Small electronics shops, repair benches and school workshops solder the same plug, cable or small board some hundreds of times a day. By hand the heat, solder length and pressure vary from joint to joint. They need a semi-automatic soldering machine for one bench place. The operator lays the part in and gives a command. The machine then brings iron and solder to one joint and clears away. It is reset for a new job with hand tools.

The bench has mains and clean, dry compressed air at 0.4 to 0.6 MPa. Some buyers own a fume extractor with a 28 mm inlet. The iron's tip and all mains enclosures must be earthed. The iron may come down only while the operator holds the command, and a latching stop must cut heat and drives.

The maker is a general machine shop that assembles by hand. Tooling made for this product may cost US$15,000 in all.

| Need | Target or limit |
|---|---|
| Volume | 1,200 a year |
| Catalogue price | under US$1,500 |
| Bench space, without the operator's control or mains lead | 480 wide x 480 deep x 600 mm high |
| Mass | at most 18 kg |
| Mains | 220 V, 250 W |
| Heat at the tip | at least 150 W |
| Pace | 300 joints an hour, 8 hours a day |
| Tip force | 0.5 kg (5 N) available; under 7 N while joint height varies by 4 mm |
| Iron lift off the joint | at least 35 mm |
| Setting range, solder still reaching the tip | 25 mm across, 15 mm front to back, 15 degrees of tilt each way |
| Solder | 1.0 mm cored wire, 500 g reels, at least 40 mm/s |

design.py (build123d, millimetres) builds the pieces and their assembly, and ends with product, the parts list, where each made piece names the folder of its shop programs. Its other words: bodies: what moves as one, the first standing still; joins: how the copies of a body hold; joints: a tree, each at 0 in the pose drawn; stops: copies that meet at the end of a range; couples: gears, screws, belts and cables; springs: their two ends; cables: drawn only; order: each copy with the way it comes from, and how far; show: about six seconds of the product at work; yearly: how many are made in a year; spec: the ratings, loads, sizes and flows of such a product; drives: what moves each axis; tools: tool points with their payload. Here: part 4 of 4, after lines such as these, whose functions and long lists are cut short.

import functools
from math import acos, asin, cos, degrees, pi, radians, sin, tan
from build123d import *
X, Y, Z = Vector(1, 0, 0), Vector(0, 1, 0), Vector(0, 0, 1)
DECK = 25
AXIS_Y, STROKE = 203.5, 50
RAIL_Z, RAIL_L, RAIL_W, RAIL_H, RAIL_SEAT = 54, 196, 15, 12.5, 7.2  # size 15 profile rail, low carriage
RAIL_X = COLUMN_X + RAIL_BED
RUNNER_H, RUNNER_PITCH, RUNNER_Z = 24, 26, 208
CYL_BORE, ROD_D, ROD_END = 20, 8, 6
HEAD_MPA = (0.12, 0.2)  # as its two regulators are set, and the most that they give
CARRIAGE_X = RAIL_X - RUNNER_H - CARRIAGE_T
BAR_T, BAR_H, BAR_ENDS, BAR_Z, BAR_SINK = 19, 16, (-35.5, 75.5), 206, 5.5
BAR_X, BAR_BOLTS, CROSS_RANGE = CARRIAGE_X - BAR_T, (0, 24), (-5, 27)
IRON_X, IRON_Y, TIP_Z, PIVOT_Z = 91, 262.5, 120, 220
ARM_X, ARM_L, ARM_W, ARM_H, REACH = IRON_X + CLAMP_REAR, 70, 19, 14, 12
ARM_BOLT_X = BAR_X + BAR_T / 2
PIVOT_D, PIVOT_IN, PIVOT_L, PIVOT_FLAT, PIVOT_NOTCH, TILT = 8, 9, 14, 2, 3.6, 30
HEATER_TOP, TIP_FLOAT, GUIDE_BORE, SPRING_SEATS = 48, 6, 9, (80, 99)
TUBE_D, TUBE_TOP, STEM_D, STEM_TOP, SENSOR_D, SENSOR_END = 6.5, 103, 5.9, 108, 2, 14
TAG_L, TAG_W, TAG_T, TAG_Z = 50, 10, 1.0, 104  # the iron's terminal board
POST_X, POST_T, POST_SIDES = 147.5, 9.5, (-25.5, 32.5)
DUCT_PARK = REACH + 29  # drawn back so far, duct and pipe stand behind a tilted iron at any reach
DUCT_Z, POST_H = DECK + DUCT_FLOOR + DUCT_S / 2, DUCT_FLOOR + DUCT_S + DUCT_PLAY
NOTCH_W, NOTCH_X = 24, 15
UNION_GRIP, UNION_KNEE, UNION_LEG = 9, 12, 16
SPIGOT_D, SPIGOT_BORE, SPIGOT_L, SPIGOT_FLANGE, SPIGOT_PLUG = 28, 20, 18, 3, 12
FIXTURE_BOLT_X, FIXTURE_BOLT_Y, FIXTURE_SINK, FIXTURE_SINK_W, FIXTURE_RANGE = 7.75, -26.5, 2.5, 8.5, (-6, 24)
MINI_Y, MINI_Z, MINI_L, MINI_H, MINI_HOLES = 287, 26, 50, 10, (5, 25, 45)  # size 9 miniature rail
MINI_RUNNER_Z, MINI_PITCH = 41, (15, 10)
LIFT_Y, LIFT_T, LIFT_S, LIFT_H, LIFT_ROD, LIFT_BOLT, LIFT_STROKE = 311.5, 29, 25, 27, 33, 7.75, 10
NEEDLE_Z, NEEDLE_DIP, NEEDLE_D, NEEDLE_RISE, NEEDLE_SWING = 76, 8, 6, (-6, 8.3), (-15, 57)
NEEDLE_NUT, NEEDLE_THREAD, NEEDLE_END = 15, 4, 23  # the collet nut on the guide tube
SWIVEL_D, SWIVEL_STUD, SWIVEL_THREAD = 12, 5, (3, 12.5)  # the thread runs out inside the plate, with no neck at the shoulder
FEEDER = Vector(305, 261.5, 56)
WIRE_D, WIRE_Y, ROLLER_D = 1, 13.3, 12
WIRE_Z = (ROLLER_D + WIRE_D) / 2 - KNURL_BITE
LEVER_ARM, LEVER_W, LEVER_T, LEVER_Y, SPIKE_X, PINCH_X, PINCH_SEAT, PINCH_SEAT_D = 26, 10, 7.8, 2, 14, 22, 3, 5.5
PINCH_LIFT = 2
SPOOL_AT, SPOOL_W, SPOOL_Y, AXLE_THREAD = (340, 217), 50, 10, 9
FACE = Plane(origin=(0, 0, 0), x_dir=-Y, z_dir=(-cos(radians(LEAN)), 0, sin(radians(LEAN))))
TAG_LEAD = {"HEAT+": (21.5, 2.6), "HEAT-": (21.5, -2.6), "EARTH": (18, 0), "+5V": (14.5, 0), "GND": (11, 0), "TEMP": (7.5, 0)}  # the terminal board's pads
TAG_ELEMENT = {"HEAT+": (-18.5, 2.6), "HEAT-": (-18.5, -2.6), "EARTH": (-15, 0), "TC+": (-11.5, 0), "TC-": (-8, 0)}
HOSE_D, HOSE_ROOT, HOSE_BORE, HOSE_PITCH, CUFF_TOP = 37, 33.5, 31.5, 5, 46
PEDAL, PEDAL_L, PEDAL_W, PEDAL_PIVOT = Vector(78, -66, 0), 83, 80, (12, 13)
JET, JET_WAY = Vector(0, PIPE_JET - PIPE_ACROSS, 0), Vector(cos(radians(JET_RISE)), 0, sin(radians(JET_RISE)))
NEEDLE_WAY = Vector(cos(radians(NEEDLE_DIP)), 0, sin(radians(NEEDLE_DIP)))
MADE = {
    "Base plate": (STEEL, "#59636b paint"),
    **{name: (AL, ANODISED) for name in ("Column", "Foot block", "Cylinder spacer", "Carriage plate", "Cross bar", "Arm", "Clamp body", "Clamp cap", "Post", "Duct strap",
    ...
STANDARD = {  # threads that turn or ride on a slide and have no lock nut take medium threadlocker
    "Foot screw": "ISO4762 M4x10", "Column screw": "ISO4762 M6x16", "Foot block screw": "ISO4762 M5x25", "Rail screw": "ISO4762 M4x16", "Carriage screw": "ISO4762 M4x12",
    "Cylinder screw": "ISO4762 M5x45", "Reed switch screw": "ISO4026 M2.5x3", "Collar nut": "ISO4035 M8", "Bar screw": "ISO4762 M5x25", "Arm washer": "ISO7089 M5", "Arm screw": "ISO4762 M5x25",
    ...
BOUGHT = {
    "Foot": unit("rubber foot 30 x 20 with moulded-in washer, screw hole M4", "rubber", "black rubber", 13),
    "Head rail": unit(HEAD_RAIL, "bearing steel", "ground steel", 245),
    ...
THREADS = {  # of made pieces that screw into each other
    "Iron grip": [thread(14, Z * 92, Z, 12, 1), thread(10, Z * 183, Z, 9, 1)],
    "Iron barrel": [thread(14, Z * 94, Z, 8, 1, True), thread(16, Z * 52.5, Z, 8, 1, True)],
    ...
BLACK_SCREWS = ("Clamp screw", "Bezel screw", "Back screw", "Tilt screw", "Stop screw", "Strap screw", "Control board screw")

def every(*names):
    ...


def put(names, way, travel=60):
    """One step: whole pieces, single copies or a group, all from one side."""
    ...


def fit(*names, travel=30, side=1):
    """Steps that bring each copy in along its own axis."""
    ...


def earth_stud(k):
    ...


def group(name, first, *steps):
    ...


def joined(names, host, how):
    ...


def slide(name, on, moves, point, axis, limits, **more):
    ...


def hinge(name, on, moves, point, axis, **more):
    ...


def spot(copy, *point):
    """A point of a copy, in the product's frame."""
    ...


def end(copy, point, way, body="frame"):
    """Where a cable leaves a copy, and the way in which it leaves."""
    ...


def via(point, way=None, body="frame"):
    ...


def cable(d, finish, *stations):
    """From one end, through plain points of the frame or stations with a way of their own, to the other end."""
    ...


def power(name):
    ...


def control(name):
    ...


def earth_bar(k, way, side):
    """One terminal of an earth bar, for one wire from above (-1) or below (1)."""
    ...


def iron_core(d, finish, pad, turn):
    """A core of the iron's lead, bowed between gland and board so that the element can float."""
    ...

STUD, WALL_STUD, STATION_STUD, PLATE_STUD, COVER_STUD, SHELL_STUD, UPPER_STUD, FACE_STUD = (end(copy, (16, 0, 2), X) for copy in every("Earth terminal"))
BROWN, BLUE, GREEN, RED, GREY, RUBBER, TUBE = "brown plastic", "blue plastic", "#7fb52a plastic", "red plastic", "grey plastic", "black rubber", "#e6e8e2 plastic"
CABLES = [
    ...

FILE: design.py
    cable(2.4, BROWN, end("Station switch-1", (3.5, 0, -17), -Z), (226, 126, 280), (256, 112, 295), end("Transformer-1", (-36, 16, 54), -X)),
    cable(2.4, BLUE, end("Cord gland-1", (0, 0, -6), -Z), (300, 140, 288), (269, 122, 292), end("Transformer-1", (-36, 8, 54), -X)),
    cable(2.4, GREEN, end("Cord gland-1", (0, 0, -6), -Z), (370, 132, 284), (372, 114, 298), (382, 104, 298), earth_bar(2, 6, -1)),
    cable(2.4, GREEN, earth_bar(2, 5, 1), (385, 99, 264), STATION_STUD),
    cable(2.4, GREEN, earth_bar(2, 2, 1), (382, 66, 250), SHELL_STUD),
    cable(2.4, GREEN, earth_bar(2, 4, 1), (378, 90, 258), (366, 112, 254), (352, 142, 262), (336, 154, 282), UPPER_STUD),
    cable(2.4, GREEN, earth_bar(2, 1, 1), (376, 52, 258), (345, 26, 254), (240, 25, 252), (208, 32, 249), (195, 58, 250), FACE_STUD),
    cable(2.5, GREY, end("Transformer-1", (-36, -14, 56), -X), (256, 84, 312), (232, 116, 322), control("transformer")),
    cable(3.5, RED, end("Transformer-1", (-36, -6, 50), -X), power("transformer")),
    cable(3.5, RED, power("iron"), via((211, 50, 263), (-1, -0.8, 0)), end("Iron socket-1", (0, -2, -6.5), -Z)),
    cable(3, GREY, power("control"), (236, 95, 300), control("power")),
    cable(2.5, GREY, end("Iron socket-1", (0, 4, -6.5), -Z), (216, 44, 280), (230, 60, 312), control("sensor")),
    cable(2, GREEN, end("Iron socket-1", (4, 0, -6.5), -Z), (240, 26, 262), (345, 30, 280), (376, 48, 298), earth_bar(2, 0, -1)),
    # the iron's lead: round the station's front, back along its side, and over to the grip
    cable(5, RUBBER, end("Iron plug-1", (0, 0, 48), Z), (114, 52, 268), (104, 79, 248), (128, 108, 234), (178, 150, 231), (215, 169, 235), (280, 168, 246), (306, 196, 262), (288, 250, 280),
          (225, 260, 296), (172, 262, 334), via((128, 262, 368), -X, "arm"), end("Iron gland-1", (0, 0, 5), Z, "iron")),
    # in the iron: the lead's six cores, the element's four wires and the earth lead of its sheath
    *[iron_core(d, finish, TAG_LEAD[net], turn) for d, finish, net, turn in ((1.4, RED, "HEAT+", -90), (1.4, RED, "HEAT-", 90), (1.4, GREEN, "EARTH", 0),
                                                                            (0.8, GREY, "+5V", -30), (0.8, GREY, "GND", 30), (0.8, GREY, "TEMP", -55))],
    *[cable(d, finish, end("Ceramic stem-1", (1.5, y, STEM_TOP), Z, "element"), end("Terminal board-1", (*TAG_ELEMENT[net], TAG_T), Z, "element"))
      for d, finish, y, net in ((1.6, RED, -1.6, "HEAT+"), (1.6, RED, 1.6, "HEAT-"), (0.7, GREY, -0.4, "TC+"), (0.7, GREY, 0.4, "TC-"))],
    cable(1.2, GREEN, end("Heater tube-1", (-TUBE_D / 2, 0, TUBE_TOP), Z - X * 0.3, "element"), end("Terminal board-1", (*TAG_ELEMENT["EARTH"], 0), -Z, "element")),
]

HEAD_FORCE = [round(mpa * pi / 4 * (CYL_BORE ** 2 - ROD_D ** 2)) for mpa in HEAD_MPA]
PINCH_OPEN, PEDAL_PRESS = degrees(asin(PINCH_LIFT / (LEVER_ARM + PINCH_X + 1.3))), 6.4
SETTING = {"duct": DUCT_PARK, "head": -STROKE}
product = {
    "name": "Semi-automatic soldering station robot",
    "yearly": 1200,
    "pieces": {
        **{name: {"folder": name.lower().replace(" ", "_"), "material": material, "finish": finish, **({"threads": THREADS[name]} if name in THREADS else {})}
           for name, (material, finish) in MADE.items()},
        **{name: {"bought": size, **({"finish": "blackened steel" if name in BLACK_SCREWS else "stainless steel"} if "screw" in name else {})} for name, size in STANDARD.items()},
        **BOUGHT},
    "bodies": {
        "frame": ["Base plate-1"],  # the line valves hang on their tubes, and the pedal lies loose on its cord
        "head": every("Carriage plate", "Head runner", "Runner seal", "Carriage screw", "Bar screw", "Floating joint", "Head rod", "Stop collar", "Collar nut",
                      "Upper cuff", "Fume hose"),
        "bar": every("Cross bar", "Arm screw", "Arm washer"),
        "arm": every("Arm", "Tilt screw", "Tilt stop pin"),
        "iron": every("Clamp body", "Pivot pin", "Clamp cap", "Clamp screw", "Iron grip", "Iron barrel", "Iron nut", "Iron sleeve", "Earth spring", "Iron gland"),
        "element": every("Tip", "Heater", "Heater tube", "Ceramic stem", "Terminal board"),
        "post": [*every("Post", "Post dowel", "Post washer", "Post screw", "Duct strap", "Strap screw", "Duct screw", "Nozzle rail", "Nozzle rail screw", "Nozzle cylinder", "Nozzle cylinder screw"),
                 "Throttle-3", "Throttle-4"],
        "nozzle": every("Nozzle slide", "Nozzle runner", "Slide screw", "Nozzle rod", "Rod screw", "Needle plate washer", "Needle plate screw"),
        "stand": every("Needle plate"),
        "swivel": every("Needle swivel", "Swivel nut", "Needle screw"),
        "needle": every("Needle", "Needle nut"),
        "duct": every("Fume duct", "Hose spigot", "Spigot screw", "Blow pipe", "Pipe ball", "Pipe clip", "Clip screw", "Pipe union", "Lower cuff"),
        "fixture": every("Fixture"),
        "roller": every("Feed motor shaft", "Drive roller", "Roller screw"),
        "wire": every("Solder wire"),
        "spool": every("Solder spool"),
        "lever": every("Pinch lever", "Release pin", "Idler shim", "Idler inner ring", "Idler screw"),
        "idler": every("Idler roller", "Idler outer ring"),
        "tread": every("Pedal tread")},
    "joins": [
        *joined("Pivot pin", "Clamp body", "press"), *joined("Tilt stop pin", "Arm", "press"), *joined("Column dowel", "Column", "press"), *joined("Post dowel", "Post", "press"),
        *joined("Terminal board", "Ceramic stem", "solder"),  # it sits in the stem's slot, soldered to the element's wires
        *joined("Lower cuff", "Hose spigot", "press"), *joined("Upper cuff", "Stop collar", "press"),  # stretched on by hand, up to flange and lip
        *joined("Pipe ball", "Blow pipe", "weld"), *joined("Pipe clip", "Blow pipe", "clamp"),
        *joined("Pipe union", "Blow pipe", "press"), *joined("Hand valve", "Air bulkhead", "press"),  # push-in collets that let go by their rings
        *joined("Station plug", "Station outlet", "press"),  # held by its contacts, and pulled out by hand
        *joined("Release pin", "Pinch lever", "press"), *joined("Idler outer ring", "Idler roller", "press"),
        *joined("Body nut, Interface standoff", "Box body", "press"), *joined("Panel nut", "Rear panel", "press"), *joined("Cover nut", "Box cover", "press"),
        *joined("Station outlet", "Rear panel", "snap"), *joined("Feeder nut", "Feeder frame", "press"),
        *joined("Power standoff", "Lower shell", "press"), *joined("Station foot", "Lower shell", "glue"), *joined("Station foot", "Box cover", "rests"),
        *joined("Earth stud", "Face plate", "press"), *joined("Overlay", "Face plate", "glue"), *joined("Station switch", "Face plate", "snap"),
        *joined("Display, Key", "Control board", "solder")],
    "joints": [
        slide("head", "frame", "head", (RAIL_X - RAIL_H, AXIS_Y, RUNNER_Z), Z, (-STROKE, 0)),
        # The iron is set with the head down and the duct parked. The post then follows the tip across, with needle and duct; needle and duct follow its reach.
        # For a tilted iron the duct stays parked, and cross and post together bring needle and tip into line up to 18 degrees.
        slide("cross", "head", "bar", (CARRIAGE_X, AXIS_Y, BAR_Z), Y, CROSS_RANGE, holds_by=["Bar screw-1", "Cross bar-1"], after=SETTING),
        slide("reach", "bar", "arm", (ARM_BOLT_X, IRON_Y, PIVOT_Z), X, (-REACH, REACH), holds_by=["Arm washer-1", "Arm-1"], after={"needle reach": REACH, **SETTING}),
        hinge("tilt", "arm", "iron", (ARM_X, IRON_Y, PIVOT_Z), X, range=(-TILT, TILT), holds_by=["Tilt screw-1", "Pivot pin-1"], after=SETTING),
        slide("tip", "iron", "element", spot("Heater tube-1", 0, 0, HEATER_TOP), Z, (0, TIP_FLOAT)),
        slide("post", "frame", "post", (POST_X + POST_T / 2, IRON_Y, DECK), Y, CROSS_RANGE, holds_by=["Post washer-1", "Base plate-1"], after=SETTING),
        slide("nozzle", "post", "nozzle", (POST_X - 5, MINI_Y, MINI_RUNNER_Z), Z, (0, LIFT_STROKE)),
        slide("needle height", "nozzle", "stand", spot("Needle plate washer-1", 0, 0, 0), Z, NEEDLE_RISE, holds_by=["Needle plate washer-1", "Needle plate-1"], after={"nozzle": LIFT_STROKE}),
        hinge("needle angle", "stand", "swivel", spot("Needle swivel-1", 0, 0, 0), Y, range=NEEDLE_SWING, holds_by=["Swivel nut-1", "Needle plate-1"], after={"nozzle": LIFT_STROKE}),
        slide("needle reach", "swivel", "needle", spot("Needle-1", 0, 0, 0), NEEDLE_WAY, (SWIVEL_D / 2 - NEEDLE_NUT, REACH), holds_by=["Needle screw-1", "Needle-1"], comes_out=True),
        slide("duct", "post", "duct", (POST_X, IRON_Y, DUCT_Z), X, (-REACH, DUCT_PARK), holds_by=["Duct screw-1", "Fume duct-1"]),
        slide("fixture", "frame", "fixture", (IRON_X, IRON_Y + FIXTURE_BOLT_Y, DECK), Y, FIXTURE_RANGE, holds_by=["Fixture screw-1", "Fixture-1"]),
        hinge("feed", "frame", "roller", FEEDER, -Y),
        slide("wire", "frame", "wire", FEEDER + (0, WIRE_Y, WIRE_Z), -X, (-4.5, 40), comes_out=True),
        hinge("pinch", "frame", "lever", spot("Lever screw-1", 0, 0, 6), -Y, range=(0, PINCH_OPEN)),
        hinge("idler", "lever", "idler", spot("Idler roller-1", 0, 0, 0), Y),
        hinge("spool", "frame", "spool", spot("Solder spool-1", 0, 0, SPOOL_W / 2), Y),
        # the foot switch's own spring returns its tread
        hinge("pedal", "frame", "tread", PEDAL + (PEDAL_PIVOT[0], 0, PEDAL_PIVOT[1]), Y, range=(0, PEDAL_PRESS), holds_by=["Pedal base-1", "Pedal tread-1"])],
    "stops": [
        {"joint": "head", "at": -STROKE, "between": ["Stop collar-1", "Head cylinder-1"]},
        *[{"joint": "tilt", "at": end, "between": ["Pivot pin-1", "Tilt stop pin-1"]} for end in (-TILT, TILT)],
        {"joint": "tip", "at": 0, "between": ["Tip-1", "Iron sleeve-1"]}, {"joint": "tip", "at": TIP_FLOAT, "between": ["Heater-1", "Iron barrel-1"]},
        {"joint": "pinch", "at": PINCH_OPEN, "between": ["Pinch lever-1", "Pressure screw-1"]}],
    "couples": [
        {"follows": "wire", "drive": "feed", "between": ["Solder wire-1", "Drive roller-1"], "ratio": radians(ROLLER_D / 2), "friction": True},
        {"follows": "idler", "drive": "wire", "between": ["Idler roller-1", "Solder wire-1"], "friction": True}],
    "springs": [
        {"copy": "Earth spring-1", "from": ["element", spot("Heater tube-1", 0, 0, SPRING_SEATS[0])], "to": ["iron", spot("Iron barrel-1", 0, 0, SPRING_SEATS[1])]},
        {"copy": "Pinch spring-1", "from": ["lever", spot("Pinch spring-1", 0, 0, 0)], "to": ["frame", spot("Pressure screw-1", 0, 0, 0)]}],
    "drives": [  # the nozzle's cylinder is rated at 0.4 MPa, with its peak at 0.6
        {"joint": "head", "by": ["Head cylinder-1", "Head rod-1"], "rated": HEAD_FORCE[0], "peak": HEAD_FORCE[1], "speed": 150, "brake": False},
        {"joint": "nozzle", "by": ["Nozzle cylinder-1", "Nozzle rod-1"], "rated": 45, "peak": 68, "speed": 100, "brake": False},
        {"joint": "feed", "by": ["Feed motor-1", "Feed motor shaft-1"], "rated": 0.3, "peak": 0.42, "speed": 480, "brake": False}],
    "tools": [{"on": "Tip-1", "at": (IRON_X, IRON_Y, TIP_Z), "payload_kg": 0.5}],
    "cables": CABLES,
    "order": [
        {"put": ["Base plate-1"]}, put("Foot", -Z), *fit("Foot screw", *earth_stud(4)),
        group("column", "Column", *fit("Column dowel"), put("Foot block", X), *fit("Foot block screw"), put("Head rail", -X), *fit("Rail screw"), put("Head runner, Runner seal", Z, 100),
              put("Carriage plate", -X), *fit("Carriage screw")),
        put("@column", Z), *fit("Column screw"),
        group("cylinder", "Head cylinder, Head rod", put("Floating joint", -Z), put("Stop collar", Z), put("Collar nut", Z), put("Reed switch", Z, 90), *fit("Reed switch screw", "Throttle-1, Throttle-2")),
        put("Cylinder spacer", -X), put("@cylinder", -X), *fit("Cylinder screw", travel=50),
        group("post", "Post", *fit("Post dowel"), put("Nozzle rail", -X), *fit("Nozzle rail screw"), put("Nozzle runner", Z), put("Nozzle cylinder, Nozzle rod", -X),
              *fit("Nozzle cylinder screw", "Throttle-3, Throttle-4"), put("Nozzle slide", -X), *fit("Slide screw", "Rod screw", "Needle plate", "Needle plate washer", "Needle plate screw"),
              put("Needle swivel", -Y), *fit("Swivel nut"), put("Needle, Needle nut", NEEDLE_WAY, 70), *fit("Needle screw")),
        put("@post", Z), *fit("Post washer", "Post screw"),
        put("Fixture", -X), *fit("Fixture screw"),
        group("idler", "Idler roller", put("Idler inner ring, Idler outer ring", -Y)),
        group("lever", "Pinch lever", *fit("Release pin", "Idler shim"), put("@idler", Y), *fit("Idler screw")),
        group("presser", "Pressure screw", put("Pressure nut", -Z)),
        group("feeder", "Feeder frame", *fit("Feeder nut"), put("Wire guide-1", X, 12), put("Wire guide-2", -X, 12), *fit("Guide nut", "Wire sensor"), put("Feed motor, Feed motor shaft", -Y),
              *fit("Motor screw", "Drive roller", "Roller screw", "Lever spacer"), put("@lever", Y), *fit("Lever screw", "Lever nut", travel=45),
              {"put": every("Pinch spring"), "path": [Z * 2.5, Y * 40]}, put("@presser", Z), put("Solder wire", X, 100)),
        put("@feeder", Z), *fit("Feeder screw"),
        group("pipe", "Blow pipe", put("Pipe ball", -Y), put("Pipe union", Y)),
        group("duct", "Fume duct", put("Hose spigot", X), *fit("Spigot screw"), put("@pipe", Y), put("Pipe clip", Y), *fit("Clip screw")),
        put("@duct", Z, 33), put("Duct strap", Z, 20), *fit("Strap screw", "Duct screw"),
        group("iron", "Iron barrel", put("Earth spring", -Z), put("Heater, Heater tube, Ceramic stem", -Z, 80), put("Tip", -Z), put("Iron sleeve", -Z), put("Iron nut", -Z, 70),
              put("Terminal board", Z), put("Iron grip", Z, 80), put("Iron gland", Z)),
        group("arm", "Clamp body", put("Pivot pin", X), put("Arm", X), *fit("Tilt stop pin", "Tilt screw"), put("@iron", -X), put("Clamp cap", -X), *fit("Clamp screw")),
        put("Cross bar", -X), *fit("Bar screw"), put("@arm", -X), *fit("Arm washer", "Arm screw"),
        group("valves", "Manifold", *[put(f"Valve-{k}, Valve coil-{k}", Z) for k in (1, 2, 3)], *fit("Valve screw", "Port plug", "Valve fitting", "Head regulator", "Exhaust elbow", "Check valve", "Elbow-1", travel=40)),
        put("@valves", Z), *fit("Manifold screw", "Silencer"),
        group("panel", "Rear panel", *fit("Panel nut", "Mains inlet", "Inlet screw", "Inlet nut", "Station outlet", travel=45), put("Pedal socket", -X),
              *fit("Pedal socket nut", *earth_stud(1), "Earth bar-1", "Earth bar screw-1, Earth bar screw-2"), put("Air bulkhead, Release ring", X), *fit("Bulkhead nut")),
        group("box", "Box body", *fit("Body nut", *earth_stud(2)), put("Interface standoff", Y), put("Grommet", Y), *fit("Wire gland", "Wire gland nut", "Power supply", "Supply screw"), put("Controller, Controller mask, Controller screen", -X),
              *fit("Stop button", "Button nut", travel=45), *fit("Panel clamp", "Panel clamp screw", "Interface board", "Interface screw", travel=40),
              put("Rear bracket", Y), *fit("Bracket screw", "Spool axle", "Axle screw"), put("@panel", X), *fit("Panel screw")),
        put("@box", Z, 100), *fit("Box screw"),
        group("cover", "Box cover", *fit("Cover nut", *earth_stud(5), "Stepper driver", "Driver screw", "Station stop", "Stop screw")),
        put("@cover", -Y, 180), *fit("Cover screw", "Hand valve"),
        group("regulator", "Regulator", *fit("Gauge", "Elbow-2, Elbow-3")),
        put("@regulator", Z), *fit("Regulator nut", travel=35), *fit("Solder spool", "Spool collar", travel=120), *fit("Spool collar screw"),
        group("control", "Control board", *fit("Display", "Key")),
        group("face", "Face plate", *fit("Earth stud", side=-1), *fit(*earth_stud(8)[1:], "Overlay", "Station switch"), *fit("Iron socket", side=-1), *fit("Iron socket nut"),
              *fit("Control board screw", "Control standoff"), put("@control", -FACE.z_dir), *fit("Control board nut")),
        group("upper", "Upper shell", *fit(*earth_stud(7))),
        group("back", "Back plate", *fit("Cord gland", "Cord gland nut", "Fuse holder", "Fuse holder nut", *earth_stud(3), "Earth bar-2", "Earth bar screw-3, Earth bar screw-4", travel=45)),
        group("station", "Lower shell", put("Power standoff", -Z), put("Station foot", -Z), *fit(*earth_stud(6), "Transformer", "Transformer screw", "Power board", "Power board screw", travel=45),
              put("@upper", Z), put("@back", X), *fit("Back screw"), put("@face", -X), put("Bezel", -X), *fit("Bezel screw")),
        put("@station", Z), *fit("Station plug", "Iron plug", "Pedal plug"),
        put("Lower cuff", X, 20), put("Upper cuff, Fume hose", Z), put("Line valve", Y), put("Pedal base, Pedal tread, Pedal rivet", Z)],
    "show": [
        {"move": {"nozzle": LIFT_STROKE}, "seconds": 0.5},
        {"move": {"pedal": PEDAL_PRESS}, "seconds": 0.4},
        {"move": {"head": -STROKE}, "seconds": 1.0},
        {"move": {"nozzle": 0}, "seconds": 0.5},
        {"move": {"feed": 180}, "seconds": 1.0, "steady": True},
        {"move": {"feed": 145}, "seconds": 0.4},
        {"move": {"nozzle": LIFT_STROKE}, "seconds": 0.6},
        {"move": {"head": 0, "pedal": 0}, "seconds": 1.0},
        {"move": {"nozzle": 0}, "seconds": 0.6}],
    "spec": {"grams": 15000, "volts": 220, "watts": 250, "hot": {"Heater-1": 400},
             "flows": [{"of": "air", "bar": 4, "in": spot("Pipe union-1", UNION_LEG - 2, 0, UNION_KNEE), "out": spot("Blow pipe-1", *(JET + JET_WAY * 1.7)), "bore": 1},
                       {"of": "air", "bar": 0.01, "in": spot("Fume duct-1", NOTCH_X + NOTCH_W, 0, 0), "out": spot("Upper cuff-1", 0, 0, CUFF_TOP - 2), "bore": SPIGOT_BORE}]},
}
